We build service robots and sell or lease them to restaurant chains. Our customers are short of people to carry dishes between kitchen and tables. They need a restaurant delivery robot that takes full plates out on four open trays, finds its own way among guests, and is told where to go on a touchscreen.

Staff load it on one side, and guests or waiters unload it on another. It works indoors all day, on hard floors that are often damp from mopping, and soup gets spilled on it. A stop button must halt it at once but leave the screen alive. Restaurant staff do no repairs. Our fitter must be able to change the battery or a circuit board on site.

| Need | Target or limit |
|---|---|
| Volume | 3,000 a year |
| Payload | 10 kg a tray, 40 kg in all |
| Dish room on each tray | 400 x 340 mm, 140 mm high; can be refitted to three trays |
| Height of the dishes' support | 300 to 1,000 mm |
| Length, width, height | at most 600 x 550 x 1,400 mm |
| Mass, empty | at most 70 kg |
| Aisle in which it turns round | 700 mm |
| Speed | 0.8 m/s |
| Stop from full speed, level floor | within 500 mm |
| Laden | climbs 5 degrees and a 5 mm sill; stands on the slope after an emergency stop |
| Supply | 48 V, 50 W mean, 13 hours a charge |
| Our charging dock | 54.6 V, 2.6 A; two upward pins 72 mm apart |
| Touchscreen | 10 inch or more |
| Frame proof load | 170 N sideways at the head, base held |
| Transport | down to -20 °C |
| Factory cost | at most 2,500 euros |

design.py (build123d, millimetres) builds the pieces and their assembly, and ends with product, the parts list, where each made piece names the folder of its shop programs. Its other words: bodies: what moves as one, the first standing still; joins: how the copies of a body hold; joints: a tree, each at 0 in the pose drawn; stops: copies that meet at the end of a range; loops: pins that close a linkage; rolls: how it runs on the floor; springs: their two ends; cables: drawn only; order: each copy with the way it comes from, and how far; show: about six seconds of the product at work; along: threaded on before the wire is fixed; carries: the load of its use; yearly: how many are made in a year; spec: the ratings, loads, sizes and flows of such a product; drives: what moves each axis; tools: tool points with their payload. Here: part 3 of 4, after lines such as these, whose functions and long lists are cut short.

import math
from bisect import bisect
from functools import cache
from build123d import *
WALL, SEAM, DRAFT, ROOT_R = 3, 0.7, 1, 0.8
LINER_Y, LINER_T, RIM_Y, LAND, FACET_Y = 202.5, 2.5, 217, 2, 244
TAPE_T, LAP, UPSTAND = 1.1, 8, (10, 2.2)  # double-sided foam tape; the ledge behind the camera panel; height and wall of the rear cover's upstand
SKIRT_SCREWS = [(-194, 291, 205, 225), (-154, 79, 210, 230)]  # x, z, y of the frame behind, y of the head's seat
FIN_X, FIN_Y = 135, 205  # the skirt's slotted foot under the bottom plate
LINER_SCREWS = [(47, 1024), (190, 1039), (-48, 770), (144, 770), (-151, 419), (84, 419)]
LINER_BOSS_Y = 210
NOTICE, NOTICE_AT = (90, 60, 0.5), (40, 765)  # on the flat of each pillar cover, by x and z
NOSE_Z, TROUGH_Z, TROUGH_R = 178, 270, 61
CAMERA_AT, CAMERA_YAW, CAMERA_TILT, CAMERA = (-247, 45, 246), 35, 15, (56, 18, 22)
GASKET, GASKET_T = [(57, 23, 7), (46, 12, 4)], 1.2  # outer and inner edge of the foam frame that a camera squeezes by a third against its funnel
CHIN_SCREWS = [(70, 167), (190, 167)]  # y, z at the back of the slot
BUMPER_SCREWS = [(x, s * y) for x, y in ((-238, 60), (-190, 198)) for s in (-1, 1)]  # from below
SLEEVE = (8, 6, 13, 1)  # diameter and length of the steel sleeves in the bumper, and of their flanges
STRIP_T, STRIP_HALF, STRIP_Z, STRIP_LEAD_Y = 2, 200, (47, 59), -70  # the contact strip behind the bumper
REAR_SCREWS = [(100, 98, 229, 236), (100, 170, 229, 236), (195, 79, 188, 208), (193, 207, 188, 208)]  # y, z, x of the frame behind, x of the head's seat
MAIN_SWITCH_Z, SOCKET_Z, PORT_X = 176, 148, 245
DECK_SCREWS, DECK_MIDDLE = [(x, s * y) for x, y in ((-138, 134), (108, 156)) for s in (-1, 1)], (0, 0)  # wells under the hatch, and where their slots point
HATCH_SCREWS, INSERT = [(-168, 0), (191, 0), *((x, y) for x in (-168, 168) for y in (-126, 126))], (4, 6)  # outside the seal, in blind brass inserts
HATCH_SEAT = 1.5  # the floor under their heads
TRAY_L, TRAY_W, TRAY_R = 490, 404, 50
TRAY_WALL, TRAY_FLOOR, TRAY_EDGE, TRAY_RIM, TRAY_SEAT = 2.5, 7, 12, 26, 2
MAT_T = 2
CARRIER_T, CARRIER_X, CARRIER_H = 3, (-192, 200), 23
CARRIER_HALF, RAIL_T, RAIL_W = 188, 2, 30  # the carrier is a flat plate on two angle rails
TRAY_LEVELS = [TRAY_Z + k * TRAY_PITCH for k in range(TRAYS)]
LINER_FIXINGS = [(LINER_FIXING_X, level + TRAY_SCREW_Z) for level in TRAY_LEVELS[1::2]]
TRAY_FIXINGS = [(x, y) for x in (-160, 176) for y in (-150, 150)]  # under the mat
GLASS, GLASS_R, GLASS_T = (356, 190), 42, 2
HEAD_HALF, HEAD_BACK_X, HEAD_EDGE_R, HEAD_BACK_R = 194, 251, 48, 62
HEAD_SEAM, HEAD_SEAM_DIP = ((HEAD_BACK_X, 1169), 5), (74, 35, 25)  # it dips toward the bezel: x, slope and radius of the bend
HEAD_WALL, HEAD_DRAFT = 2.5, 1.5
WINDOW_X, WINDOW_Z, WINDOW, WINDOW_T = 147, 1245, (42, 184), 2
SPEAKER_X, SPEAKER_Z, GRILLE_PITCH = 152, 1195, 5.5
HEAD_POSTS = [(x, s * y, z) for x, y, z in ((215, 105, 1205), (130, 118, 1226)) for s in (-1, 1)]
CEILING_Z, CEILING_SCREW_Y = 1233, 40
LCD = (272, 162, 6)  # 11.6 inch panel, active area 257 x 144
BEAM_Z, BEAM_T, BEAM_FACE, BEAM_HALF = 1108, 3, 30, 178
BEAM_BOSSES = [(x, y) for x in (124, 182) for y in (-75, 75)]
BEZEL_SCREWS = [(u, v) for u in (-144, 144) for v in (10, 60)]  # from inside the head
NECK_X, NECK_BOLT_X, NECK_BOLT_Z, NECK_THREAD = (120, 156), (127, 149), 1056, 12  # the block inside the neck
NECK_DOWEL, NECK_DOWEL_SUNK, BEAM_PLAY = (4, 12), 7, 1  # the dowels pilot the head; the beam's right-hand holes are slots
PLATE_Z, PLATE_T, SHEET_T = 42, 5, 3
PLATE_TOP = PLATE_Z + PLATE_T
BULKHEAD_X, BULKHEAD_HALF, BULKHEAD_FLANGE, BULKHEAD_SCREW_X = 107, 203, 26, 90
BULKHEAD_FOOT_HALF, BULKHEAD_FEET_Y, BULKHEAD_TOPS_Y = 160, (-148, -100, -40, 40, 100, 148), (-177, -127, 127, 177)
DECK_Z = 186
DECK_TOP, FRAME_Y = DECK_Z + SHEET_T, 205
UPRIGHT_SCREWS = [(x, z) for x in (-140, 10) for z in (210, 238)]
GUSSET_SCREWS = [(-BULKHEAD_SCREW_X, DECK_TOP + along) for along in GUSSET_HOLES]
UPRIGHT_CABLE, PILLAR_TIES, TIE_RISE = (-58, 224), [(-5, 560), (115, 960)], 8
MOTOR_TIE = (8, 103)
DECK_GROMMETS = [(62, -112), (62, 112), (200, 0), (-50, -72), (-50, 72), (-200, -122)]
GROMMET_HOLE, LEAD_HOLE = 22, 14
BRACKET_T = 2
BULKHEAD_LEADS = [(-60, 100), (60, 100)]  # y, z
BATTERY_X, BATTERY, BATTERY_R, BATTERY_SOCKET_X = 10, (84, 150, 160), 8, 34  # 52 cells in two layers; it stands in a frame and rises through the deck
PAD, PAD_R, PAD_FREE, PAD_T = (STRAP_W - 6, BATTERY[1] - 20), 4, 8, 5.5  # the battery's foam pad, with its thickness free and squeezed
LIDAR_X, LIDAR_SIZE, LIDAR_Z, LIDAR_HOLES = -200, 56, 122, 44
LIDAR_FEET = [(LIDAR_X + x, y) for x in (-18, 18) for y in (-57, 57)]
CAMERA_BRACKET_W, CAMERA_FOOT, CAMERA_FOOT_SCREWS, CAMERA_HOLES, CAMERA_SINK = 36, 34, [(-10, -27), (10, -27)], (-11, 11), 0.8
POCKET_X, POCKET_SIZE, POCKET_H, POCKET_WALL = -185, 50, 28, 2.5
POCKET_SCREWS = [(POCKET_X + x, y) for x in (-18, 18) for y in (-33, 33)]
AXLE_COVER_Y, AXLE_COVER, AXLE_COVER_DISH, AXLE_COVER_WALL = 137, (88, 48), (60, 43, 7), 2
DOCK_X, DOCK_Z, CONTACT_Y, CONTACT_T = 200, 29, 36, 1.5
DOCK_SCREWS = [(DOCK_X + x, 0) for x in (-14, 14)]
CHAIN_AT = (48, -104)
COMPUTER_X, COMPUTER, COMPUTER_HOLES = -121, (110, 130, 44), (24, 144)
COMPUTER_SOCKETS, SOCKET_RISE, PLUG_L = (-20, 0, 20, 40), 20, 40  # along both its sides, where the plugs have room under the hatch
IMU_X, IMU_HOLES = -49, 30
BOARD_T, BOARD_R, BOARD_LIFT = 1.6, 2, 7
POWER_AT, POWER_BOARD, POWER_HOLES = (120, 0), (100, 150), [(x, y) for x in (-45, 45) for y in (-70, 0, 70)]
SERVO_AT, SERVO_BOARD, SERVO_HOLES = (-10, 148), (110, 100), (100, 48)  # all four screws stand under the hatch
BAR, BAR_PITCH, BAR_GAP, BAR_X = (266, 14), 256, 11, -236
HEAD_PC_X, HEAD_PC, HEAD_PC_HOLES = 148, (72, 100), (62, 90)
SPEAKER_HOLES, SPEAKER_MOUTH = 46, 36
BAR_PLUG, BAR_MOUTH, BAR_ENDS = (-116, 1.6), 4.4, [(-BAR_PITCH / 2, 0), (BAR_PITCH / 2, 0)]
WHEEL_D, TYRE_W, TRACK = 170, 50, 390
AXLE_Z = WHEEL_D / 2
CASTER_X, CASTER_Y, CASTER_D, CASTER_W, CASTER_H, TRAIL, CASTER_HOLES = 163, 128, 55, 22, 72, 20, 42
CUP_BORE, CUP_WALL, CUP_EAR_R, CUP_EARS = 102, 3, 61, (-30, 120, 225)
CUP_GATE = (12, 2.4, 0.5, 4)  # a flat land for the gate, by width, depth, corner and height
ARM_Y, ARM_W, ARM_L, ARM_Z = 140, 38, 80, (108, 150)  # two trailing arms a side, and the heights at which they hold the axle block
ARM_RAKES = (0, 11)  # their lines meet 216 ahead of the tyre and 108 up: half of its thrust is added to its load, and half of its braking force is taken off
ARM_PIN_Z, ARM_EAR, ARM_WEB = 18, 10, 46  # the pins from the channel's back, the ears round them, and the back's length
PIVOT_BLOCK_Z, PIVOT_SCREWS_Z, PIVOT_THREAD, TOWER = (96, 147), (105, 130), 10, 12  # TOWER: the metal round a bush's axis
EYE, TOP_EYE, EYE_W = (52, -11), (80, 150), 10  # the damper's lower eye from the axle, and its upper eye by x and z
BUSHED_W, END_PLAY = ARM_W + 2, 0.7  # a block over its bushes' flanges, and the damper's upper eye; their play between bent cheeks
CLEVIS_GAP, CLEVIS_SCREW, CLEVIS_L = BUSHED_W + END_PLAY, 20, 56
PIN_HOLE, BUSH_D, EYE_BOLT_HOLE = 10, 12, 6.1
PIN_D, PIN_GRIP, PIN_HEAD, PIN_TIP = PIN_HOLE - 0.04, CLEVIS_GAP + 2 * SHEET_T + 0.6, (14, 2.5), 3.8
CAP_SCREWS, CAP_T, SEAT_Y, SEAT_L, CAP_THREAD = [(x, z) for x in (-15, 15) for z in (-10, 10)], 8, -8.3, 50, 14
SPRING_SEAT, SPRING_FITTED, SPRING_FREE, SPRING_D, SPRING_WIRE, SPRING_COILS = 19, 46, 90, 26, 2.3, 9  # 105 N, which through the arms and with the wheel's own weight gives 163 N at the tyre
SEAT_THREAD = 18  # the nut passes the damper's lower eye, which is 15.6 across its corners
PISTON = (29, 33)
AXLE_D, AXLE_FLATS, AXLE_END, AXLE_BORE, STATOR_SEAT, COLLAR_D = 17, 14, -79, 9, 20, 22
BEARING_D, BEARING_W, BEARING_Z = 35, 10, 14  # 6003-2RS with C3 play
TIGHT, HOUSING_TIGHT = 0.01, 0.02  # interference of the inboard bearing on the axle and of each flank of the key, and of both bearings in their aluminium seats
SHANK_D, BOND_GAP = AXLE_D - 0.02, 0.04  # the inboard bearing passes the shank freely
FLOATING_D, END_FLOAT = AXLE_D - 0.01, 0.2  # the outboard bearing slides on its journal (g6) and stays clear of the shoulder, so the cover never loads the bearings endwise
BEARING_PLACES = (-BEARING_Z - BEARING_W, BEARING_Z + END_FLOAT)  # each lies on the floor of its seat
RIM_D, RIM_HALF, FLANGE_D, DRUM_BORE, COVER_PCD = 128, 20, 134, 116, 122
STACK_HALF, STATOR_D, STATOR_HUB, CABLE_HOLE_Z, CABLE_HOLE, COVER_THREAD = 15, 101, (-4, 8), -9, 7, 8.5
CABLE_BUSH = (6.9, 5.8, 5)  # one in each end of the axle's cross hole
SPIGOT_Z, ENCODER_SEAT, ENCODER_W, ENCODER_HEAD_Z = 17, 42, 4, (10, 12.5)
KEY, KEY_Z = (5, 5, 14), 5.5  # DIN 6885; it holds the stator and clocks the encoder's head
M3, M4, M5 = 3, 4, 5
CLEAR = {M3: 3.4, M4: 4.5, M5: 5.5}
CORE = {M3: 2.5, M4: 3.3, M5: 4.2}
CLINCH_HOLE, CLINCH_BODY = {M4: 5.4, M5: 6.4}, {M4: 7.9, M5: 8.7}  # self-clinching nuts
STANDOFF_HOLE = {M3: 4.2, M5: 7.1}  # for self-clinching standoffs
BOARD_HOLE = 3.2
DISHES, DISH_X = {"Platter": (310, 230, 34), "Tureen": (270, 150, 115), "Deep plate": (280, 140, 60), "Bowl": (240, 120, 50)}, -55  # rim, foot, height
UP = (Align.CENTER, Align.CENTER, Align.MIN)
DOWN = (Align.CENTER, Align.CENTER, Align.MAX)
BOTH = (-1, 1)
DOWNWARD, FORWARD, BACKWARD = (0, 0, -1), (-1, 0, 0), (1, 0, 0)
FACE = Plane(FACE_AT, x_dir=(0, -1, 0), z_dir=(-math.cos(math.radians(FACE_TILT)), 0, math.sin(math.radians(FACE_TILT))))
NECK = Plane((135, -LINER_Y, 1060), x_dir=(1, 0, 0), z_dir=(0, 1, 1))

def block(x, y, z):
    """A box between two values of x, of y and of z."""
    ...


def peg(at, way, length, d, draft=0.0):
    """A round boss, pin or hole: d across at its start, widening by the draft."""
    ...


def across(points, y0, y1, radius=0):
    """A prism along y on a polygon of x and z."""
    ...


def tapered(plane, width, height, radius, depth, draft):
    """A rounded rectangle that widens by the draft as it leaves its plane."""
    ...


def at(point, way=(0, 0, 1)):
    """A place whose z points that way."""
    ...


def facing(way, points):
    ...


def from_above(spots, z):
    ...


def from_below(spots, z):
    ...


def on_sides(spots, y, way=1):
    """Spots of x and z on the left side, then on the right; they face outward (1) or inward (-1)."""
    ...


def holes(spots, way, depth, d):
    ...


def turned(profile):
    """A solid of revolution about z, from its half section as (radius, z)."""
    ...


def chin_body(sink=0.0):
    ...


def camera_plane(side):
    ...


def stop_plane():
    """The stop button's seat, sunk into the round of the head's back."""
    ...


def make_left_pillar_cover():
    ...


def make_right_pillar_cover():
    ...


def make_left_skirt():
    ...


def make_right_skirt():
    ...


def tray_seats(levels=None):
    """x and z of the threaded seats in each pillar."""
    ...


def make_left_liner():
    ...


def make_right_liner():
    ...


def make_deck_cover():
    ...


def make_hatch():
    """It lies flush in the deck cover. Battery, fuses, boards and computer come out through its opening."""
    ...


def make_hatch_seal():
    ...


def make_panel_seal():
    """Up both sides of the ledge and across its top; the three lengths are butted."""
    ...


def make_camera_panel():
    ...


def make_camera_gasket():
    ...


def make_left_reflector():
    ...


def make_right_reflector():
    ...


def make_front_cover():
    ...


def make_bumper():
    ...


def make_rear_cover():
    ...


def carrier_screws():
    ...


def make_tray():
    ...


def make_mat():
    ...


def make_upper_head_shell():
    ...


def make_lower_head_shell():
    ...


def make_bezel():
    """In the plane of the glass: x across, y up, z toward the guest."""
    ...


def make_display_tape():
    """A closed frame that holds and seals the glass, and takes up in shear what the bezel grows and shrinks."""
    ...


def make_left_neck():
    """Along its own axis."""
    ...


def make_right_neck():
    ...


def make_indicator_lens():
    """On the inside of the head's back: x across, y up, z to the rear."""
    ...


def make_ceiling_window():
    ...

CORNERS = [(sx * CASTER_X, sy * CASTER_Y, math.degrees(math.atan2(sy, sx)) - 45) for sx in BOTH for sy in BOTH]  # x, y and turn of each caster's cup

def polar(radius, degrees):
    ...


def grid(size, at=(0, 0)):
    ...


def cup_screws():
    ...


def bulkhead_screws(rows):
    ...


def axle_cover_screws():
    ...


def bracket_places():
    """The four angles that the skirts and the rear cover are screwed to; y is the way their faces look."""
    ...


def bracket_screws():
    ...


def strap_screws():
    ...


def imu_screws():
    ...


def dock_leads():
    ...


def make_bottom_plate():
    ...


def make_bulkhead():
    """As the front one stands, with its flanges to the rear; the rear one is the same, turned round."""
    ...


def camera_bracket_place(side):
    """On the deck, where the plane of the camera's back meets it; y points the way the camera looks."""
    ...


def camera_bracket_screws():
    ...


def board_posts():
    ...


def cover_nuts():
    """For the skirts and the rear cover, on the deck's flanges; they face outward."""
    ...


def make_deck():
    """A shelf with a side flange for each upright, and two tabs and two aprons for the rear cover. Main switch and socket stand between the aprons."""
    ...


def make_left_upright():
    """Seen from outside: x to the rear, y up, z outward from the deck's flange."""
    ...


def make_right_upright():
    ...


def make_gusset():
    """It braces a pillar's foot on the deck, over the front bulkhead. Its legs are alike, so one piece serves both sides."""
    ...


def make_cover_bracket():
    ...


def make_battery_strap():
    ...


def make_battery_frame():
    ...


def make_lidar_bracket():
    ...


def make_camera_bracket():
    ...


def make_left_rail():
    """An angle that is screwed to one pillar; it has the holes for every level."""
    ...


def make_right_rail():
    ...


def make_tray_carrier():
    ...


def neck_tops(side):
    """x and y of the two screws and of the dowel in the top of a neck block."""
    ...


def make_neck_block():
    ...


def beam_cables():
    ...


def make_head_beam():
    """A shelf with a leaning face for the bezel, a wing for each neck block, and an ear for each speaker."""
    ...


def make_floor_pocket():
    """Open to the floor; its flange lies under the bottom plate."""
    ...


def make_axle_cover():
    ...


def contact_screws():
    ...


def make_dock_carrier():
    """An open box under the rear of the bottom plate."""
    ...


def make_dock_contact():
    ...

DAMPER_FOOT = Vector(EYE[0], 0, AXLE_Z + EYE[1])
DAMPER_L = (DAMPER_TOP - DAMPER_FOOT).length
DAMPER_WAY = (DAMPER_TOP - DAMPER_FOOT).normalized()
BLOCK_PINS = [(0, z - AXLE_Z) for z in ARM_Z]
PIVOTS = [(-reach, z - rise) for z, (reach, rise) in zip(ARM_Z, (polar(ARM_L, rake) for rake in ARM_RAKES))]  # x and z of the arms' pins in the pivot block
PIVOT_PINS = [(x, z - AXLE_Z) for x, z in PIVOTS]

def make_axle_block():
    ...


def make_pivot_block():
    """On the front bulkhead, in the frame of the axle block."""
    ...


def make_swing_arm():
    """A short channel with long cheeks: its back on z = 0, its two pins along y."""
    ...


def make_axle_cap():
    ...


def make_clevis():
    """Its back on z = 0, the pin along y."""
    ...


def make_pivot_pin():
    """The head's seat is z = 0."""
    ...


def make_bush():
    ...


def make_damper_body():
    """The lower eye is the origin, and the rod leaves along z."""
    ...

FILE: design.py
def make_damper_rod():
    seat = SPRING_SEAT + SPRING_FITTED
    with BuildPart() as p:
        add(turned([(0, PISTON[0]), (5.95, PISTON[0]), (5.95, PISTON[1]), (3, PISTON[1]), (3, seat), (14, seat), (14, seat + 2), (5, seat + 2), (5, DAMPER_L - 6), (0, DAMPER_L - 6)]))
        with Locations((0, 0, DAMPER_L)):
            Cylinder(8, BUSHED_W, rotation=(90, 0, 0))
            Cylinder(PIN_HOLE / 2, CLEVIS_GAP, rotation=(90, 0, 0), mode=Mode.SUBTRACT)
    return p.part


def ring(outside, bore, height, z=0.0):
    with BuildPart() as p:
        add(turned([(bore / 2, z), (outside / 2, z), (outside / 2, z + height), (bore / 2, z + height)]))
    return p.part


def make_dowel():
    with BuildPart() as p:
        Cylinder(NECK_DOWEL[0] / 2, NECK_DOWEL[1], align=UP)
        chamfer(p.edges().filter_by(GeomType.CIRCLE), 0.6)
    return p.part


def make_spring_seat():
    with BuildPart() as p:
        add(ring(SPRING_D + 2, SEAT_THREAD, 3, SPRING_SEAT - 3))
        with PolarLocations(SPRING_D / 2 + 1, 6):  # for a hook spanner
            Box(2, 3, 2 * SPRING_SEAT, mode=Mode.SUBTRACT)
    return p.part


def make_bearing_inner():
    return ring(22.8, AXLE_D, BEARING_W)


def make_bearing_outer():
    return ring(BEARING_D, 23.2, BEARING_W)


def make_encoder_ring():
    return ring(52, ENCODER_SEAT + 0.06, ENCODER_W, BEARING_Z)


def make_encoder_head():
    """Its bore pilots on the stator's seat of the axle, and its hub fills the room between the stator and the outer bearing."""
    (low, high), seat, foot, tip = ENCODER_HEAD_Z, STATOR_SEAT / 2, STATOR_HUB[1], BEARING_Z - END_FLOAT
    with BuildPart() as p:
        add(turned([(seat, foot), (16, foot), (16, low), (27, low), (27, high), (11.4, high), (11.4, tip), (seat, tip)]))
        add(keyway(), mode=Mode.SUBTRACT)
    return p.part


def make_spring():
    return ring(SPRING_D, SPRING_D - 2 * SPRING_WIRE, SPRING_FITTED)


# ================================================================ hub motor: z points outward along the axle, y up, and the tyre's middle is z = 0
FLATS_Z = (ARM_Y - TRACK / 2 - ARM_W / 2 - 0.1, ARM_Y - TRACK / 2 + ARM_W / 2 + 0.1)
AXLE_TIP, SHANK_END = BEARING_Z + BEARING_W - 0.5, -BEARING_Z - BEARING_W - 1


def make_axle():
    shank, r, tip, seat, collar, end = SHANK_D / 2, (AXLE_D + TIGHT) / 2, FLOATING_D / 2, (STATOR_SEAT - BOND_GAP) / 2, COLLAR_D / 2, AXLE_TIP
    with BuildPart() as p:
        with BuildSketch(Plane.XZ):
            Polygon((0, AXLE_END), (shank, AXLE_END), (shank, SHANK_END), (r, SHANK_END), (r, -BEARING_Z), (collar, -BEARING_Z), (collar, STATOR_HUB[0]), (seat, STATOR_HUB[0]), (seat, BEARING_Z - 0.5), (seat - 0.5, BEARING_Z), (tip, BEARING_Z), (tip, end), (0, end), align=None)
        revolve(axis=Axis.Z)
        ends = p.edges().sort_by(Axis.Z)
        chamfer([ends[0], ends[-1]], 0.8)
        Hole(AXLE_BORE / 2)
        with BuildSketch(Plane.XZ):
            with Locations(*[(s * (AXLE_FLATS / 2 - 0.02 + 5), sum(FLATS_Z) / 2) for s in BOTH]):
                Rectangle(10, FLATS_Z[1] - FLATS_Z[0])
        extrude(amount=10, both=True, mode=Mode.SUBTRACT)
        with BuildSketch(Plane.XZ.offset(3 - STATOR_SEAT / 2)):
            with Locations((0, KEY_Z)):
                SlotOverall(KEY[2] - 2 * TIGHT, KEY[0] - 2 * TIGHT, rotation=90)
        extrude(amount=-5, mode=Mode.SUBTRACT)
        with Locations(at((collar, 0, CABLE_HOLE_Z), BACKWARD)):  # the phases come in at one end, the sensors' wires at the other
            Hole(CABLE_HOLE / 2, COLLAR_D)
    return p.part


def make_key():
    with BuildPart() as p:
        with BuildSketch(Plane.XZ.offset(3 - STATOR_SEAT / 2)):
            with Locations((0, KEY_Z)):
                SlotOverall(KEY[2], KEY[0], rotation=90)
        extrude(amount=-KEY[1])
    return p.part


def keyway():
    return block((-KEY[0] / 2, KEY[0] / 2), (0, STATOR_SEAT / 2 + 2.3), (STATOR_HUB[0], BEARING_Z))


def make_stator():
    """27 wound teeth on a spider."""
    (low, high), seat = STATOR_HUB, STATOR_SEAT / 2
    with BuildPart() as p:
        add(turned([(seat, low), (16, low), (16, 0), (30, 0), (30, -STACK_HALF), (STATOR_D / 2, -STACK_HALF), (STATOR_D / 2, STACK_HALF), (30, STACK_HALF), (30, 4), (16, 4), (16, high), (seat, high)]))
        with PolarLocations(41, 27):
            Box(12, 7, 2 * STACK_HALF + 6)
        with PolarLocations(STATOR_D / 2, 27, 180 / 27):
            Box(5, 2, 2 * STACK_HALF, mode=Mode.SUBTRACT)
        with PolarLocations(23, 6):
            Cylinder(5, 10, mode=Mode.SUBTRACT)
        add(keyway(), mode=Mode.SUBTRACT)
    return p.part


def make_magnet_ring():
    """30 magnets in a steel ring."""
    with BuildPart() as p:
        add(ring(DRUM_BORE - 0.06, STATOR_D + 1, 2 * STACK_HALF, -STACK_HALF))
        with PolarLocations(STATOR_D / 2 + 1.5, 30):
            Box(4, 1.2, 2 * STACK_HALF, mode=Mode.SUBTRACT)
    return p.part


def cover_screws():
    return [polar(COVER_PCD / 2, 30 + 60 * k) for k in range(6)]


def drum_section(stock=0.0):
    """Radius and z; with stock, as it leaves the die."""
    s, taper, rim, bore, seat, floor = stock, stock, RIM_D / 2, DRUM_BORE / 2, (BEARING_D - HOUSING_TIGHT) / 2, -BEARING_Z - BEARING_W
    back = [(13, -27), (22, -27), (40, -23.5), (FLANGE_D / 2 - 0.2, -23), (FLANGE_D / 2, s - RIM_HALF), (rim + s + taper, s - RIM_HALF)]
    web = [*([] if stock else [(bore, -STACK_HALF)]), (bore - 0.8, -STACK_HALF), (bore - 1, -18.7), (bore - 1.8, -19.5), (40, -20), (23.3, -23), (22.5, -22.3), (21.8, s - BEARING_Z)]
    mouth = [(rim + s, RIM_HALF + s), (bore - s, RIM_HALF + s)] if stock else [(rim, RIM_HALF - 0.5), (rim - 0.5, RIM_HALF), (bore + 0.5, RIM_HALF), (bore, RIM_HALF - 0.5)]
    lead_in = [(seat - s, s - BEARING_Z)] if stock else [(seat + 0.5, -BEARING_Z), (seat, -BEARING_Z - 0.5)]
    return [*back, *mouth, *web, *lead_in, (seat - s - taper, floor + s), (13.2, floor + s)]


def make_drum():
    with BuildPart() as p:
        with BuildSketch(Plane.XZ):
            Polygon(*drum_section(), align=None)
        revolve(axis=Axis.Z)
        with Locations(*from_above(cover_screws(), RIM_HALF)):
            CounterBoreHole(CORE[M3] / 2, M3 / 2, COVER_THREAD, COVER_THREAD + 2)
    return p.part


def cover_section(stock=0.0):
    s, taper, bore, seat, floor = stock, 0.6 * stock, DRUM_BORE / 2 - 0.02, (BEARING_D - HOUSING_TIGHT) / 2, BEARING_Z + BEARING_W + END_FLOAT
    hub, ledge = ENCODER_SEAT / 2, BEARING_Z + ENCODER_W
    outside = [(0, 28.5), (20, 28.5), (40, 24), (54, 23.5), (FLANGE_D / 2 - 0.2, 23.5), (FLANGE_D / 2, RIM_HALF - s), (bore + s + taper, RIM_HALF - s)]
    spigot = [(bore + s, SPIGOT_Z - s)] if stock else [(bore, SPIGOT_Z + 0.5), (bore - 0.5, SPIGOT_Z)]
    web = [(bore - 3, SPIGOT_Z - s), (bore - 3.3, RIM_HALF - 0.6), (bore - 4, RIM_HALF), (40, 20.5), (hub + 2, 24.2), (hub + 1, 23.4), (hub + 0.7, ledge), *([] if stock else [(hub, ledge)]), (hub + s, BEARING_Z - s)]
    lead_in = [(seat - s, BEARING_Z - s)] if stock else [(seat + 0.5, BEARING_Z), (seat, BEARING_Z + 0.5)]
    return [*outside, *spigot, *web, *lead_in, (seat - s - taper, floor - s), (13.8 + s / 2, floor - s), (13, 25.5), (0, 25.5)]


def make_hub_cover():
    with BuildPart() as p:
        with BuildSketch(Plane.XZ):
            Polygon(*cover_section(), align=None)
        revolve(axis=Axis.Z)
        with Locations(*from_below(cover_screws(), RIM_HALF)):
            Hole(CLEAR[M3] / 2, 4)
    return p.part


def make_tyre():
    r, w, bead = WHEEL_D / 2, TYRE_W / 2, RIM_D / 2 + 0.03
    half = [(bead, RIM_HALF), (68, RIM_HALF), (69, w - 1), (73, w), (78, w - 0.5), (81.5, w - 3), (83.5, 17), (84.3, 13.5), (82.5, 13), (82.5, 11.5), (84.5, 11), (r, 5.5), (83, 5), (83, 3.5), (r, 3)]
    with BuildPart() as p:
        add(turned([*half, *((a, -z) for a, z in half[::-1])]))
        with PolarLocations(74, 36):  # honeycomb
            Cylinder(3, TYRE_W, mode=Mode.SUBTRACT)
        for z, start in ((-17.5, 5), (17.5, 12.5)):
            with Locations((0, 0, z)):
                with PolarLocations(r, 24, start):
                    Box(9, 2.5, 14, mode=Mode.SUBTRACT)
    return p.part


# ================================================================ casters: the swivel's axis is z
def caster_cup_casting():
    bore, top = CUP_BORE / 2, CASTER_H - PLATE_TOP
    with BuildPart() as p:
        with BuildSketch(Plane.XZ):
            Polygon((bore, 0), (bore + CUP_WALL, 0), (bore + CUP_WALL - 1.2, top), (bore - 1.5, top + 3.5), (14, top + 3.5), (14.2, top), (bore - 3, top), (bore - 1.2, top - 2), align=None)
        revolve(axis=Axis.Z)
        for ear in CUP_EARS:
            add(tapered(Plane.XY.rotated((0, 0, ear)).shift_origin((*polar(CUP_EAR_R - 1.5, ear), 0)), 15, 13, 5, 8, -2))
        add([peg((x, y, top + 9), (0, 0, -1), 6, 9.5, 3) for x, y in grid((CASTER_HOLES, CASTER_HOLES))])
        fillet(p.edges(Select.NEW), 1)
        add(tapered(Plane((0, 1 - bore - CUP_WALL, 0)), *CUP_GATE, -DRAFT))
    return p.part


def make_caster_cup():
    with BuildPart() as p:
        add(caster_cup_casting())
        with Locations(*from_below([polar(CUP_EAR_R, ear) for ear in CUP_EARS], 0), *from_below(grid((CASTER_HOLES, CASTER_HOLES)), CASTER_H - PLATE_TOP)):
            Hole(M5 / 2, 9)
    return p.part


def make_caster_plate():
    with BuildPart() as p:
        with BuildSketch(Plane.XY.offset(CASTER_H)):
            RectangleRounded(56, 56, 6)
            with GridLocations(CASTER_HOLES, CASTER_HOLES, 2, 2):
                Circle(CLEAR[M5] / 2, mode=Mode.SUBTRACT)
        extrude(amount=-3)
        add(turned([(0, CASTER_H - 3), (19, CASTER_H - 3), (19, 64.1), (5, 64.1), (5, 58.9), (9, 58.9), (9, 57), (0, 57)]))  # race and kingpin
    return p.part


def make_caster_fork():
    axle, inside = CASTER_D / 2, CASTER_W / 2 + 0.5
    cheek = [(-15, 60), (-10, 46), (TRAIL - 6, axle - 9), (TRAIL + 10, axle - 6), (TRAIL + 4, 46), (15, 60)]
    with BuildPart() as p:
        add(ring(41, 10.1, 5, 59))
        add([across(cheek, s * inside, s * (inside + 2.5), [0, 6, 8, 8, 6, 0]) for s in BOTH])
        add(peg((TRAIL, -inside - 1, axle), (0, 1, 0), 2 * inside + 2, 6))
        add([peg((TRAIL, s * (inside + 2.5), axle), (0, s, 0), 2.4, 10) for s in BOTH])
    return p.part


def make_caster_wheel():
    r, w = CASTER_D / 2, CASTER_W / 2
    half = [(3.03, w + 0.3), (7, w + 0.3), (8, w - 1.5), (15, w - 1.5), (16, w), (r - 3, w), (r - 0.8, w - 2), (r, w - 6)]
    with BuildPart() as p:
        add(turned([*half, *((a, -z) for a, z in half[::-1])]))
    return p.part


# ================================================================ boards and bought units
def board(size, spots):
    with BuildPart() as p:
        with BuildSketch():
            RectangleRounded(*size, BOARD_R)
            with Locations(*spots):
                Circle(BOARD_HOLE / 2, mode=Mode.SUBTRACT)
        extrude(amount=BOARD_T)
    return p.part


def make_power_board():
    return board(POWER_BOARD, POWER_HOLES)


def make_servo_board():
    return board(SERVO_BOARD, grid(SERVO_HOLES))


def make_light_bar():
    return board(BAR, BAR_ENDS)


def make_head_computer():
    with BuildPart() as p:
        add(board(HEAD_PC, grid(HEAD_PC_HOLES)))
        with Locations((0, 0, BOARD_T)):
            Box(36, 36, 4, align=UP)
            with GridLocations(0, 5, 1, 7):  # heat sink
                Box(36, 1.5, 14, align=UP)
            with Locations((0, -42), (0, 42)):  # sockets
                Box(44, 12, 9, align=UP)
            with Locations((-30, 0), (30, 0)):
                Box(8, 56, 6, align=UP)
    return p.part


def make_computer():
    with BuildPart() as p:
        with BuildSketch():
            RectangleRounded(COMPUTER[0], COMPUTER_HOLES[1] + 12, 4)
            with Locations(*grid(COMPUTER_HOLES)):
                Circle(CLEAR[M3] / 2, mode=Mode.SUBTRACT)
        extrude(amount=2)
        Box(*COMPUTER, align=UP)
        with Locations((0, 0, COMPUTER[2])):
            with GridLocations(0, 9, 1, 13):  # fins
                Box(COMPUTER[0], 6, 10, align=DOWN, mode=Mode.SUBTRACT)
        with Locations(*[(x, s * COMPUTER[1] / 2, SOCKET_RISE) for s in BOTH for x in COMPUTER_SOCKETS]):
            Box(15, 2, 10)
    return p.part


def make_imu():
    with BuildPart() as p:
        with BuildSketch():
            RectangleRounded(22, IMU_HOLES + 9, 3)
            with Locations((0, -IMU_HOLES / 2), (0, IMU_HOLES / 2)):
                Circle(CLEAR[M3] / 2, mode=Mode.SUBTRACT)
        extrude(amount=3)
        Box(22, 21, 11, align=UP)
    return p.part


def make_battery():
    with BuildPart() as p:
        with BuildSketch():
            RectangleRounded(*BATTERY[:2], BATTERY_R)
        extrude(amount=BATTERY[2])
        with Locations((BATTERY_SOCKET_X, 0, BATTERY[2])):  # keyed socket for power and data
            Box(12, 24, 10, align=UP)
    return p.part


def make_battery_pad():
    with BuildPart() as p:
        with BuildSketch():
            RectangleRounded(*PAD, PAD_R)
        extrude(amount=PAD_FREE)
    return p.part

def make_lidar():
    with BuildPart() as p:
        with BuildSketch():
            RectangleRounded(LIDAR_SIZE, LIDAR_SIZE, 4)
        extrude(amount=25)
        add(turned([(0, 25), (25, 25), (25, 32), (24, 33), (23, 50), (21, 53), (0, 53)]))
        add(holes([(x, y, 0) for x, y in grid((LIDAR_HOLES, LIDAR_HOLES))], (0, 0, 1), 7, 3), mode=Mode.SUBTRACT)
    return p.part


def make_depth_camera():
    """Its glass is z = 0, and it looks along z."""
    with BuildPart() as p:
        with BuildSketch():
            RectangleRounded(*CAMERA[:2], 5)
        extrude(amount=-CAMERA[2])
        with GridLocations(13, 0, 3, 1):  # two eyes and the projector
            Cylinder(4, 1.5, align=DOWN, mode=Mode.SUBTRACT)
            Cone(2.8, 1.8, 1.5, align=DOWN)
        add(holes([(x, 0, -CAMERA[2]) for x in CAMERA_HOLES], (0, 0, 1), 7, 3), mode=Mode.SUBTRACT)
    return p.part


def make_ceiling_camera():
    with BuildPart() as p:
        add(board((30, 2 * CEILING_SCREW_Y + 12), [(0, -CEILING_SCREW_Y), (0, CEILING_SCREW_Y)]))
        with Locations((0, 0, BOARD_T)):
            with GridLocations(0, 22, 1, 3):  # the lens between two infrared lamps
                Cylinder(6, WINDOW_Z - CEILING_Z - 0.2, align=UP)
        Box(12, 20, 5, align=DOWN)
    return p.part


def make_display():
    with BuildPart() as p:
        with BuildSketch():
            RectangleRounded(*GLASS, GLASS_R)
        extrude(amount=-GLASS_T)
        with Locations((0, 0, -GLASS_T)):
            Box(*LCD, align=DOWN)
        with Locations((0, 0, -GLASS_T - LCD[2])):  # its driver and socket
            Box(120, 30, 5, align=DOWN)
    return p.part


def make_speaker():
    """Its flange's face is z = 0, and it sounds along z."""
    with BuildPart() as p:
        with BuildSketch():
            Circle(20)
            SlotCenterToCenter(SPEAKER_HOLES, 9)
            with Locations((-SPEAKER_HOLES / 2, 0), (SPEAKER_HOLES / 2, 0)):
                Circle(CLEAR[M3] / 2, mode=Mode.SUBTRACT)
        extrude(amount=-2)
        add(turned([(0, -2), (18, -2), (12, -10), (12, -19), (0, -19)]))
        add(turned([(0, 0), (17, 0), (5, -6), (0, -4)]), mode=Mode.SUBTRACT)
    return p.part


def panel_unit(d, behind, face):
    """A round unit for a panel hole, from its threaded shank and the section of what stands in front."""
    with BuildPart() as p:
        add(turned([(0, -behind), (d / 2 - 1.5, -behind), (d / 2 - 1.5, -14), (d / 2, -14), (d / 2, 0), *face]))
    return p.part


def make_stop_button():
    return panel_unit(16, 34, [(10.5, 0), (10.5, 4), (7, 4), (7, 7), (13, 7), (13, 11), (10, 14), (0, 15)])


def make_main_switch():
    return panel_unit(16, 15, [(9.5, 0), (9, 1.8), (6.5, 1.8), (6.5, 1.2), (0, 1.2)])


def make_charge_socket():
    return panel_unit(12, 20, [(7.5, 0), (7.5, 1.8), (4, 1.8), (4, -7), (1.2, -7), (1.2, 0), (0, 0)])


def make_contact_strip():
    with BuildPart() as p:
        add(chin_body(-STRIP_T))
        add(block((-300, -150), (-STRIP_HALF, STRIP_HALF), STRIP_Z), mode=Mode.INTERSECT)
        add(chin_body(-0.05), mode=Mode.SUBTRACT)
    return p.part


def grommet(hole, t):
    """For sheet of thickness t that lies on z = 0."""
    r = hole / 2
    with BuildPart() as p:
        add(turned([(r - 3, -2), (r + 1, -2), (r + 1, 0), (r, 0), (r, t), (r + 2.5, t), (r + 2.5, t + 2), (r - 3, t + 2)]))
    return p.part


def make_cable_tie():
    """On its adhesive mount; the bundle runs along x."""
    with BuildPart() as p:
        with BuildSketch():
            RectangleRounded(18, 18, 2)
        extrude(amount=1.2)
        with BuildSketch(Plane.YZ):
            with Locations((0, TIE_RISE)):
                Circle(7.5)
                Circle(6.5, mode=Mode.SUBTRACT)
        extrude(amount=2, both=True)
    return p.part


def make_sleeve():
    d, length, flange_d, flange_t = SLEEVE
    with BuildPart() as p:
        Cylinder(d / 2, length, align=UP)
        with Locations((0, 0, length)):
            Cylinder(flange_d / 2, flange_t, align=UP)
        Hole(CLEAR[M5] / 2)
    return p.part


def dish(name):
    rim, foot, height = DISHES[name]
    rim, foot, wall = rim / 2, foot / 2, 2
    with BuildPart() as p:
        with BuildSketch(Plane.XZ):
            with BuildLine():
                for t in (0, wall):
                    Spline((foot, t), (0.35 * foot + 0.65 * (rim - 14 - t), 0.42 * height + t), (rim - 14 - t, height - 6 + t))
                Polyline((foot, 0), (0, 0), (0, wall), (foot, wall))
                Polyline((rim - 14, height - 6), (rim, height - wall), (rim, height), (rim - 14 - wall, height - 6 + wall))
            make_face()
        revolve(axis=Axis.Z)
    return p.part


def make_notice():
    """Printed; its adhesive back is z = 0."""
    with BuildPart() as p:
        with BuildSketch():
            RectangleRounded(*NOTICE[:2], 6)
        extrude(amount=NOTICE[2])
    return p.part


def make_chain_lug():
    with BuildPart() as p:
        with BuildSketch():
            Circle(4)
            Circle(2.15, mode=Mode.SUBTRACT)
        extrude(amount=-0.8)
        add([block((3, 7), (-1.5, 1.5), (-0.8, 0)), peg((6, 0, -2), (1, 0, 0), 11, 4)])
    return p.part


# ================================================================ fasteners
@cache
def screw(standard, d, length):
    """Its head bears on z = 0."""
    r = d / 2
    head, key = {"ISO4762": ({3: 5.5, 4: 7, 5: 8.5, 6: 10}, {3: 2.5, 4: 3, 5: 4, 6: 5}), "ISO7380": ({3: 5.7, 4: 7.6, 5: 9.5}, {3: 2, 4: 2.5, 5: 3}), "TAPPING": ({2.9: 5.5, 3.5: 6.6}, {2.9: 1.8, 3.5: 2.2})}[standard]
    h = head[d] / 2
    top = {"ISO4762": [(r, 0), (h, 0), (h, 0.9 * d), (0.9 * h, d)], "ISO7380": [(r, 0), (h, 0), (h, 0.08 * d), (0.9 * h, 0.22 * d), (0.45 * h, 0.55 * d)],
           "TAPPING": [(r, 0), (h, 0), (h, 0.48 * d), (0.68 * h, 0.83 * d)]}[standard]
    tip = [(0.1 * d, -length), (r, 0.8 * d - length)] if standard == "TAPPING" else [(0.38 * d, -length), (r, 0.12 * d - length)]
    with BuildPart() as p:
        add(turned([(0, -length), *tip, *top, (0, top[-1][1])]))
        with BuildSketch(Plane.XY.offset(top[-1][1])):
            RegularPolygon(key[d] / 2, 6, major_radius=False)
        extrude(amount=-0.45 * d, mode=Mode.SUBTRACT)
    return p.part


def nut(d, flats, height):
    with BuildPart() as p:
        with BuildSketch():
            RegularPolygon(flats / 2, 6, major_radius=False)
            Circle(d / 2, mode=Mode.SUBTRACT)
        extrude(amount=height)
    return p.part


def make_lock_nut():
    with BuildPart() as p:
        add(nut(6, 10, 5.2))
        add(ring(9.4, 6, 1.8, 5.2))
    return p.part


@cache
def clinch_nut(d):
    shank, body = CLINCH_HOLE[d] / 2, CLINCH_BODY[d] / 2
    with BuildPart() as p:
        add(turned([(d / 2, -0.9), (shank, -0.9), (shank, 0), (body, 0), (body, 2), (d / 2, 2)]))
    return p.part


def make_clip():
    with BuildPart() as p:
        with BuildSketch():
            Circle(8)
            Circle(4, mode=Mode.SUBTRACT)
            Polygon((0, -3.4), (9, -3.6), (9, 3.6), (0, 3.4), align=None, mode=Mode.SUBTRACT)
        extrude(amount=1)
    return p.part


# ================================================================ places
def within(frames, places):
    return [frame * place for frame in frames for place in places]


def behind(depth):
    return Pos(0, 0, -depth) * Rot(180, 0, 0)


def copies(part, places):
    return [place * part for place in places]


HERE = Location()
HUBS = [Plane((0, s * TRACK / 2, AXLE_Z), x_dir=(-s, 0, 0), z_dir=(0, s, 0)).location for s in BOTH]
BLOCKS = [Plane((0, s * ARM_Y, AXLE_Z), x_dir=(1, 0, 0), z_dir=(0, -1, 0)).location for s in BOTH]
ARMS = [Pos(0, s * ARM_Y, z) * Rot(0, -rake, 0) * Pos(-ARM_L / 2, 0, ARM_PIN_Z) * Rot(180, 0, 0) for s in BOTH for z, rake in zip(ARM_Z, ARM_RAKES)]
DAMPERS = [Plane(DAMPER_FOOT + Vector(0, s * ARM_Y, 0), x_dir=Vector(0, 1, 0).cross(DAMPER_WAY), z_dir=DAMPER_WAY).location for s in BOTH]
CLEVISES = [Plane((BULKHEAD_X - SHEET_T, s * ARM_Y, TOP_EYE[1]), x_dir=(0, 0, 1), z_dir=FORWARD).location for s in BOTH]
PINS = on_sides([*(pin for pivot, z in zip(PIVOTS, ARM_Z) for pin in (pivot, (0, z))), TOP_EYE], ARM_Y + CLEVIS_GAP / 2 + SHEET_T, -1)
CASTERS = [Pos(x, y, 0) for x, y, turn in CORNERS]
TRAY_PLACES = [Pos(0, 0, z) for z in TRAY_LEVELS]
LOADS = [Pos(DISH_X, 0, z + TRAY_FLOOR + MAT_T) for z in TRAY_LEVELS]
CAMERAS = [camera_plane(s).offset(-CAMERA_SINK).location for s in BOTH]
SERVOS = [Pos(SERVO_AT[0], s * SERVO_AT[1], DECK_TOP + BOARD_LIFT) for s in BOTH]
POWER = Pos(*POWER_AT, DECK_TOP + BOARD_LIFT)
LENS = Plane((HEAD_BACK_X - HEAD_WALL - 0.13, 0, HEAD_SEAM[0][1]), x_dir=(0, 1, 0), z_dir=(1, 0, 0)).location
BARS = [Plane((BAR_X, 0, DECK_Z - 3), x_dir=(0, 1, 0), z_dir=(0, 0, -1)).location, LENS * Pos(0, 0, -BAR_GAP - BOARD_T)]
SPEAKERS = [Plane((SPEAKER_X, s * (BEAM_HALF - BEAM_T), SPEAKER_Z), x_dir=(1, 0, 0), z_dir=(0, s, 0)).location for s in BOTH]
PORTS = [at((PORT_X, 0, z), (1, 0, 0)) for z in (MAIN_SWITCH_Z, SOCKET_Z)]
GUSSETS = [Plane((-BULKHEAD_X, s * (FRAME_Y - SHEET_T), DECK_TOP), x_dir=way, z_dir=BACKWARD).location for s, way in zip(BOTH, ((0, 1, 0), (0, 0, 1)))]
TIES = [*(Plane((x, s * (FRAME_Y + SHEET_T), z), x_dir=(0, 0, 1), z_dir=(0, s, 0)).location for s in BOTH for x, z in PILLAR_TIES),
        *(Pos(MOTOR_TIE[0], s * MOTOR_TIE[1], DECK_Z) * Rot(180, 0, 0) for s in BOTH)]
NOTICES = [Plane((NOTICE_AT[0], s * FACET_Y, NOTICE_AT[1]), x_dir=(-s, 0, 0), z_dir=(0, s, 0)).location for s in BOTH]
HEAD_PC_Z = BEAM_Z + 10

if __name__ == "__main__":
    assembly = Compound(children=[
        HERE * make_bottom_plate(),  # Bottom plate-1
        *copies(make_bulkhead(), [HERE, Rot(0, 0, 180)]),  # Bulkhead
        HERE * make_deck(),  # Deck-1
        Plane.XZ.offset(FRAME_Y).location * make_left_upright(),  # Left upright-1
        Rot(0, 0, 180) * Plane.XZ.offset(FRAME_Y).location * make_right_upright(),  # Right upright-1
        *copies(make_gusset(), GUSSETS),  # Gusset
        *copies(make_cover_bracket(), bracket_places()),  # Cover bracket
        *copies(clinch_nut(M5), from_above(bulkhead_screws(BULKHEAD_FEET_Y), PLATE_TOP + SHEET_T)),  # Foot nut
        *copies(clinch_nut(M5), from_below(bulkhead_screws(BULKHEAD_TOPS_Y), DECK_Z - SHEET_T)),  # Top nut
        *copies(clinch_nut(M5), on_sides(UPRIGHT_SCREWS, FRAME_Y - SHEET_T, -1) + from_below(strap_screws(), DECK_Z)),  # Deck nut
        *copies(clinch_nut(M5), on_sides(GUSSET_SCREWS, FRAME_Y - 2 * SHEET_T, -1)),  # Gusset nut
        *copies(clinch_nut(M4), within(cover_nuts(), [behind(SHEET_T)])),  # Cover nut
        *copies(clinch_nut(M4), within(bracket_places(), [at((0, -SHEET_T, SKIRT_SCREWS[1][1] - PLATE_TOP), (0, -1, 0))])),  # Skirt nut
        *copies(clinch_nut(M4), facing(BACKWARD, [(SHEET_T - BULKHEAD_X, s * y, z) for y, z in CHIN_SCREWS for s in BOTH])),  # Front nut
        *copies(clinch_nut(M5), from_above(bracket_screws(), PLATE_TOP + SHEET_T)),  # Bracket nut
        *copies(screw("ISO4762", 5, 12), from_below(bulkhead_screws(BULKHEAD_FEET_Y) + bracket_screws(), PLATE_Z)),  # Frame screw
        *copies(screw("ISO4762", 5, 10), from_above([(BULKHEAD_SCREW_X, y) for y in BULKHEAD_TOPS_Y], DECK_TOP)),  # Deck screw
        *copies(screw("ISO4762", 5, 12), from_above([(-BULKHEAD_SCREW_X, y) for y in BULKHEAD_TOPS_Y], DECK_TOP + SHEET_T) + on_sides(GUSSET_SCREWS, FRAME_Y + SHEET_T)),  # Gusset screw
        *copies(screw("ISO4762", 5, 10), on_sides(UPRIGHT_SCREWS, FRAME_Y + SHEET_T)),  # Upright screw
        *copies(grommet(GROMMET_HOLE, SHEET_T), from_above(DECK_GROMMETS, DECK_Z) + on_sides([UPRIGHT_CABLE], FRAME_Y) + from_above(beam_cables(), BEAM_Z) + facing(BACKWARD, [(-BULKHEAD_X, y, z) for y, z in BULKHEAD_LEADS])),  # Grommet
        *copies(grommet(LEAD_HOLE, PLATE_T), from_above(dock_leads(), PLATE_Z)),  # Plate grommet
        *copies(make_cable_tie(), TIES),  # Cable tie

        *copies(make_caster_cup(), [Pos(x, y, PLATE_TOP) * Rot(0, 0, turn) for x, y, turn in CORNERS]),  # Caster cup
        *copies(screw("ISO4762", 5, 12), from_below(cup_screws(), PLATE_Z)),  # Cup screw
        *copies(make_caster_plate(), CASTERS),  # Caster plate
        *copies(make_caster_fork(), CASTERS),  # Caster fork
        *copies(make_caster_wheel(), within(CASTERS, [at((TRAIL, 0, CASTER_D / 2), (0, 1, 0))])),  # Caster wheel
        *copies(screw("ISO4762", 5, 10), within(CASTERS, from_below(grid((CASTER_HOLES, CASTER_HOLES)), CASTER_H - 3))),  # Caster screw

        *copies(make_axle_block(), BLOCKS),  # Axle block
        *copies(make_pivot_block(), BLOCKS),  # Pivot block
        *copies(screw("ISO4762", 5, 12), facing(FORWARD, [(-BULKHEAD_X, s * ARM_Y, z) for s in BOTH for z in PIVOT_SCREWS_Z])),  # Pivot screw
        *copies(make_swing_arm(), ARMS),  # Swing arm
        *copies(make_bush(), within(BLOCKS, [at((x, y, s * ARM_W / 2), (0, 0, s)) for pins in (BLOCK_PINS, PIVOT_PINS) for s in BOTH for x, y in pins])),  # Bush
        *copies(make_axle_cap(), within(BLOCKS, [Plane.XZ.offset(AXLE_D / 2).location])),  # Axle cap
        *copies(screw("ISO4762", 5, 20), within(BLOCKS, [at((x, -AXLE_D / 2 - CAP_T, z), (0, -1, 0)) for x, z in CAP_SCREWS])),  # Cap screw
        *copies(make_clevis(), CLEVISES),  # Clevis
        *copies(clinch_nut(M5), within(CLEVISES, from_above([(-CLEVIS_SCREW, 0), (CLEVIS_SCREW, 0)], SHEET_T))),  # Clevis nut
        *copies(screw("ISO7380", 5, 10), within(CLEVISES, from_below([(-CLEVIS_SCREW, 0), (CLEVIS_SCREW, 0)], -SHEET_T))),  # Clevis screw
        *copies(make_pivot_pin(), PINS),  # Pivot pin
        *copies(make_clip(), [Plane(pin.position + Plane(pin).z_dir * (PIN_GRIP + 0.02), x_dir=(0, 0, -1), z_dir=Plane(pin).z_dir).location for pin in PINS]),  # Pin clip
        *copies(make_damper_body(), DAMPERS),  # Damper body
        *copies(make_damper_rod(), DAMPERS),  # Damper rod
        *copies(make_spring_seat(), DAMPERS),  # Spring seat
        *copies(make_spring(), within(DAMPERS, [Pos(0, 0, SPRING_SEAT)])),  # Spring
        *copies(screw("ISO4762", 6, 50), on_sides([(DAMPER_FOOT.X, DAMPER_FOOT.Z)], ARM_Y + ARM_W / 2)),  # Damper bolt
        *copies(make_lock_nut(), on_sides([(DAMPER_FOOT.X, DAMPER_FOOT.Z)], ARM_Y - ARM_W / 2, -1)),  # Damper nut

        *copies(make_axle(), HUBS),  # Axle
        *copies(make_key(), HUBS),  # Key
        *copies(ring(*CABLE_BUSH), within(HUBS, [at((s * (COLLAR_D / 2 - CABLE_BUSH[2]), 0, CABLE_HOLE_Z), (s, 0, 0)) for s in BOTH])),  # Cable bush
        *copies(make_stator(), HUBS),  # Stator
        *copies(make_encoder_head(), HUBS),  # Encoder head
        *copies(make_bearing_inner(), within(HUBS, [Pos(0, 0, z) for z in BEARING_PLACES])),  # Bearing inner
        *copies(make_bearing_outer(), within(HUBS, [Pos(0, 0, z) for z in BEARING_PLACES])),  # Bearing outer
        *copies(make_drum(), HUBS),  # Drum
        *copies(make_magnet_ring(), HUBS),  # Magnet ring
        *copies(make_hub_cover(), HUBS),  # Hub cover
        *copies(make_encoder_ring(), HUBS),  # Encoder ring
        *copies(make_tyre(), HUBS),  # Tyre
        *copies(screw("ISO7380", 3, 10), within(HUBS, from_above(cover_screws(), RIM_HALF + 3.5))),  # Hub screw

        Pos(POCKET_X, 0, PLATE_Z) * make_floor_pocket(),  # Floor pocket-1
        *copies(make_axle_cover(), [Pos(0, s * AXLE_COVER_Y, PLATE_Z) for s in BOTH]),  # Axle cover
        Pos(*CHAIN_AT, PLATE_Z) * Rot(0, 0, 90) * make_chain_lug(),  # Chain lug-1
        *copies(screw("ISO4762", 4, 8), from_below(POCKET_SCREWS, PLATE_Z - POCKET_WALL) + from_below(axle_cover_screws(), PLATE_Z - AXLE_COVER_WALL) + from_below([CHAIN_AT], PLATE_Z - 0.8)),  # Underside screw
        Pos(DOCK_X, 0, DOCK_Z) * make_dock_carrier(),  # Dock carrier-1
        *copies(make_dock_contact(), [Pos(DOCK_X, s * CONTACT_Y, DOCK_Z - CONTACT_T) for s in BOTH]),  # Dock contact
        *copies(screw("TAPPING", 2.9, 9.5), from_below(contact_screws(), DOCK_Z - CONTACT_T)),  # Contact screw
        *copies(screw("ISO4762", 4, 20), from_below(DOCK_SCREWS, DOCK_Z)),  # Dock screw

        Pos(BATTERY_X, 0, PLATE_TOP) * make_battery_frame(),  # Battery frame-1
        *copies(screw("ISO4762", 5, 10), from_above(strap_screws(), PLATE_TOP + PLATE_T)),  # Battery frame screw
        Pos(BATTERY_X, 0, PLATE_TOP) * make_battery(),  # Battery-1
        Pos(BATTERY_X, 0, PLATE_TOP + BATTERY[2] + PAD_T - PAD_FREE) * make_battery_pad(),  # Battery pad-1
        Pos(BATTERY_X, 0, DECK_TOP) * make_battery_strap(),  # Battery strap-1
        Pos(LIDAR_X, 0, PLATE_TOP) * make_lidar_bracket(),  # Lidar bracket-1
        Pos(LIDAR_X, 0, LIDAR_Z) * make_lidar(),  # Lidar-1
        *copies(screw("ISO7380", 5, 8), from_above(strap_screws(), DECK_TOP + SHEET_T) + from_above(LIDAR_FEET, PLATE_TOP + BRACKET_T)),  # Strap screw
        *copies(screw("ISO4762", 3, 6), from_below(grid((LIDAR_HOLES, LIDAR_HOLES), (LIDAR_X, 0)), LIDAR_Z - BRACKET_T)),  # Lidar screw
        *copies(make_camera_bracket(), [camera_bracket_place(s) for s in BOTH]),  # Camera bracket
        *copies(make_depth_camera(), CAMERAS),  # Depth camera
        *copies(screw("ISO4762", 3, 6), within(CAMERAS, from_below([(x, 0) for x in CAMERA_HOLES], -CAMERA[2] - BRACKET_T))),  # Camera screw
        Pos(COMPUTER_X, 0, DECK_TOP) * make_computer(),  # Computer-1
        *copies(screw("ISO7380", 3, 5), from_above(camera_bracket_screws() + grid(COMPUTER_HOLES, (COMPUTER_X, 0)), DECK_TOP + BRACKET_T)),  # Unit screw
        Pos(IMU_X, 0, DECK_TOP) * make_imu(),  # Inertial unit-1
        POWER * make_power_board(),  # Power board-1
        *copies(make_servo_board(), SERVOS),  # Servo board
        *copies(make_light_bar(), BARS),  # Light bar
        *copies(ring(STANDOFF_HOLE[M3], M3, 10), from_above(board_posts(), DECK_Z) + from_above(grid(HEAD_PC_HOLES, (HEAD_PC_X, 0)), BEAM_Z)),  # Board post
        *copies(ring(STANDOFF_HOLE[M3], M3, 6), within(BARS[:1], from_above(BAR_ENDS, -6))),  # Bar post
        *copies(screw("ISO7380", 3, 6), from_above(board_posts(), DECK_TOP + BOARD_LIFT + BOARD_T) + from_above(imu_screws(), DECK_TOP + 3) + within(BARS[:1], from_above(BAR_ENDS, BOARD_T))),  # Board screw

        HERE * make_front_cover(),  # Front cover-1
        *copies(screw("ISO7380", 4, 8), [at((-BULKHEAD_X - WALL, s * y, z), (-1, 0, 0)) for y, z in CHIN_SCREWS for s in BOTH]),  # Front screw
        HERE * make_contact_strip(),  # Contact strip-1
        HERE * make_bumper(),  # Bumper-1
        *copies(make_sleeve(), from_below(BUMPER_SCREWS, PLATE_Z)),  # Bumper sleeve
        *copies(screw("ISO7380", 5, 12), from_below(BUMPER_SCREWS, PLATE_Z - SLEEVE[1] - SLEEVE[3])),  # Bumper screw
        HERE * make_camera_panel(),  # Camera panel-1
        *copies(make_camera_gasket(), [camera_plane(s).offset(-GASKET_T).location for s in BOTH]),  # Camera gasket
        HERE * make_panel_seal(),  # Panel seal-1
        HERE * make_deck_cover(),  # Deck cover-1
        *copies(screw("ISO7380", 3, 6), from_above(DECK_SCREWS, DECK_TOP + WALL)),  # Nose screw
        *copies(ring(INSERT[0], M3, INSERT[1], -INSERT[1]), from_above(HATCH_SCREWS, TROUGH_Z - WALL)),  # Hatch insert
        HERE * make_hatch_seal(),  # Hatch seal-1
        HERE * make_hatch(),  # Hatch-1
        *copies(screw("ISO7380", 3, 6), from_above(HATCH_SCREWS, TROUGH_Z - WALL + HATCH_SEAT)),  # Hatch screw
        HERE * make_left_reflector(),  # Left reflector-1
        HERE * make_right_reflector(),  # Right reflector-1
        HERE * make_rear_cover(),  # Rear cover-1
        *copies(screw("ISO7380", 4, 12), [at((seat, s * y, z), (1, 0, 0)) for y, z, frame, seat in REAR_SCREWS[:2] for s in BOTH]),  # Rear screw
        *copies(screw("ISO7380", 4, 30), [at((seat, s * y, z), (1, 0, 0)) for y, z, frame, seat in REAR_SCREWS[2:] for s in BOTH]),  # Corner screw
        PORTS[0] * make_main_switch(),  # Main switch-1
        PORTS[1] * make_charge_socket(),  # Charge socket-1
        *copies(nut(16, 19, 3), [PORTS[0] * behind(WALL), stop_plane().location * behind(HEAD_WALL)]),  # Switch nut
        PORTS[1] * behind(WALL) * nut(12, 15, 3),  # Socket nut-1
        HERE * make_left_skirt(),  # Left skirt-1
        HERE * make_right_skirt(),  # Right skirt-1
        *copies(screw("ISO7380", 4, 25), [at((x, s * seat, z), (0, s, 0)) for s in BOTH for x, z, frame, seat in SKIRT_SCREWS]),  # Skirt screw
        *copies(screw("ISO4762", 4, 8), from_below([(FIN_X, s * FIN_Y) for s in BOTH], PLATE_Z - WALL)),  # Foot screw
        HERE * make_left_liner(),  # Left liner-1
        HERE * make_right_liner(),  # Right liner-1
        *copies(screw("ISO7380", 3, 6), on_sides(LINER_FIXINGS, LINER_Y, -1)),  # Liner screw
        HERE * make_left_pillar_cover(),  # Left pillar cover-1
        HERE * make_right_pillar_cover(),  # Right pillar cover-1
        *copies(make_notice(), NOTICES),  # Notice

        *copies(screw("TAPPING", 3.5, 13), on_sides(LINER_SCREWS, LINER_BOSS_Y - WALL, -1)),  # Pillar screw

        *copies(ring(STANDOFF_HOLE[M5], M5, 6), on_sides(tray_seats(), FRAME_Y + SHEET_T, -1)),  # Tray seat
        *copies(make_left_rail(), TRAY_PLACES),  # Left rail
        *copies(make_right_rail(), TRAY_PLACES),  # Right rail
        *copies(clinch_nut(M4), within(TRAY_PLACES, from_below(carrier_screws(), -RAIL_T))),  # Rail nut
        *copies(screw("ISO7380", 5, 8), on_sides(tray_seats(TRAY_LEVELS), TRAY_W / 2 - RAIL_T, -1)),  # Rail screw
        *copies(make_tray_carrier(), TRAY_PLACES),  # Tray carrier
        *copies(screw("ISO7380", 4, 8), within(TRAY_PLACES, from_above(carrier_screws(), CARRIER_T))),  # Carrier screw
        *copies(make_tray(), TRAY_PLACES),  # Tray
        *copies(screw("ISO7380", 3, 5), within(TRAY_PLACES, from_above(TRAY_FIXINGS, CARRIER_T + TRAY_SEAT))),  # Tray screw
        *copies(make_mat(), within(TRAY_PLACES, [Pos(0, 0, TRAY_FLOOR)])),  # Mat

        *copies(make_neck_block(), [Pos(sum(NECK_X), 0, 0) * Rot(0, 0, 180), HERE]),  # Neck block
        *copies(make_dowel(), from_above([neck_tops(s)[2] for s in BOTH], BEAM_Z - NECK_DOWEL_SUNK)),  # Neck dowel
        *copies(screw("ISO4762", 5, 12), on_sides([(x, NECK_BOLT_Z) for x in NECK_BOLT_X], FRAME_Y + SHEET_T)),  # Neck screw
        NECK.location * make_left_neck(),  # Left neck-1
        Pos(2 * NECK.origin.X, 0, 0) * Rot(0, 0, 180) * NECK.location * make_right_neck(),  # Right neck-1
        HERE * make_head_beam(),  # Head beam-1
        *copies(screw("ISO4762", 5, 12), from_above([spot for s in BOTH for spot in neck_tops(s)[:2]], BEAM_Z + BEAM_T)),  # Beam screw
        HERE * make_lower_head_shell(),  # Lower head shell-1
        HERE * make_upper_head_shell(),  # Upper head shell-1
        *copies(screw("TAPPING", 3.5, 13), from_above(BEAM_BOSSES, BEAM_Z + BEAM_T) + [at((x, y, z - WALL), (0, 0, -1)) for x, y, z in HEAD_POSTS]),  # Shell screw
        Pos(HEAD_PC_X, 0, HEAD_PC_Z) * make_head_computer(),  # Head computer-1
        *copies(make_speaker(), SPEAKERS),  # Speaker
        *copies(screw("ISO7380", 3, 6), from_above(grid(HEAD_PC_HOLES, (HEAD_PC_X, 0)), HEAD_PC_Z + BOARD_T) + within(SPEAKERS, from_below([(s * SPEAKER_HOLES / 2, 0) for s in BOTH], -2))),  # Head screw
        LENS * make_indicator_lens(),  # Indicator lens-1
        Pos(WINDOW_X, 0, WINDOW_Z) * make_ceiling_window(),  # Ceiling window-1
        Pos(WINDOW_X, 0, CEILING_Z - BOARD_T) * make_ceiling_camera(),  # Ceiling camera-1
        *copies(screw("TAPPING", 2.9, 9.5), within(BARS[1:], from_below(BAR_ENDS, 0)) + from_below([(WINDOW_X, s * CEILING_SCREW_Y) for s in BOTH], CEILING_Z - BOARD_T)),  # Small screw
        stop_plane().location * make_stop_button(),  # Stop button-1
        FACE.location * make_bezel(),  # Bezel-1
        *copies(screw("TAPPING", 3.5, 13), within([FACE.location], from_below(BEZEL_SCREWS, -BEAM_FACE - BEAM_T))),  # Bezel screw
        FACE.offset(-GLASS_T - TAPE_T).location * make_display_tape(),  # Display tape-1
        FACE.location * make_display(),  # Display-1

        LOADS[0] * dish("Platter"),  # Platter-1
        LOADS[1] * dish("Tureen"),  # Tureen-1
        LOADS[2] * dish("Deep plate"),  # Deep plate-1
        LOADS[3] * dish("Bowl"),  # Bowl-1
    ])


# ================================================================ the product
def of(piece, first=1, last=None):
    return [f"{piece}-{k}" for k in range(first, (last or first) + 1)]


def nth(k, *pieces):
    return [f"{piece}-{k}" for piece in pieces]


def share(piece, k, each):
    """The copies of the k-th of several like groups."""
    return of(piece, (k - 1) * each + 1, k * each)


def made(material, finish, *names):
    return {name: {"folder": name.lower().replace(" ", "_"), "material": material, "finish": finish} for name in names}


def standard(name, *pieces):
    return {piece: {"bought": name} for piece in pieces}


def patched(name, *pieces):
    """Screws that are bought with a locking patch to DIN 267-28."""
    return standard(f"{name} with nylon patch", *pieces)


def unit(name, grams, finish, material=None, **more):
    return {"bought": name, "grams": grams, "finish": finish, **({"material": material} if material else {}), **more}


def thread(d, pitch, start, end, male=False):
    return {"male": male, "d": d, "pitch": pitch, "from": list(start), "to": list(end)}


def put(names, way=(0, 0, 1), travel=30):
    return {"put": names, "from": list(way), "travel": travel}


def led_in(names, *moves):
    """What comes in by several straight moves; they are listed from its place outward."""
    return {"put": names, "path": [list(move) for move in moves]}


def group(name, first, *steps):
    return {"group": name, "steps": [{"put": [first]}, *steps]}


def pressed(names, into, how="press"):
    return [[name, into, how] for name in names]


def cable(d, *points, finish="black rubber"):
    """Points on the chassis, or (body, point)."""
    return {"d": d, "finish": finish, "through": [[p[0], list(p[1])] if isinstance(p[0], str) else ["chassis", list(p)] for p in points]}


def plug(place, spot, rise=10):
    return tuple((place * Pos(*spot, BOARD_T + rise)).position)


SIDES = [(1, "left", -1), (2, "right", 1)]
CASTER_NAMES = ["front left", "front right", "rear left", "rear right"]
WHITE, BLACK, NOSE_GREY, HEAD_GREY = "#f1f1f4 plastic", "#1d1d22 plastic", "#45464f plastic", "#30313d plastic"
MOTOR = "frameless outer-rotor motor 116 x 30, 48 V, 15 pole pairs, 8 N m rated, 20 N m peak, with Hall sensors"
ENCODER = "magnetic ring encoder kit 5 V, 1024 lines, with a keyed stator hub for a shaft of 20"
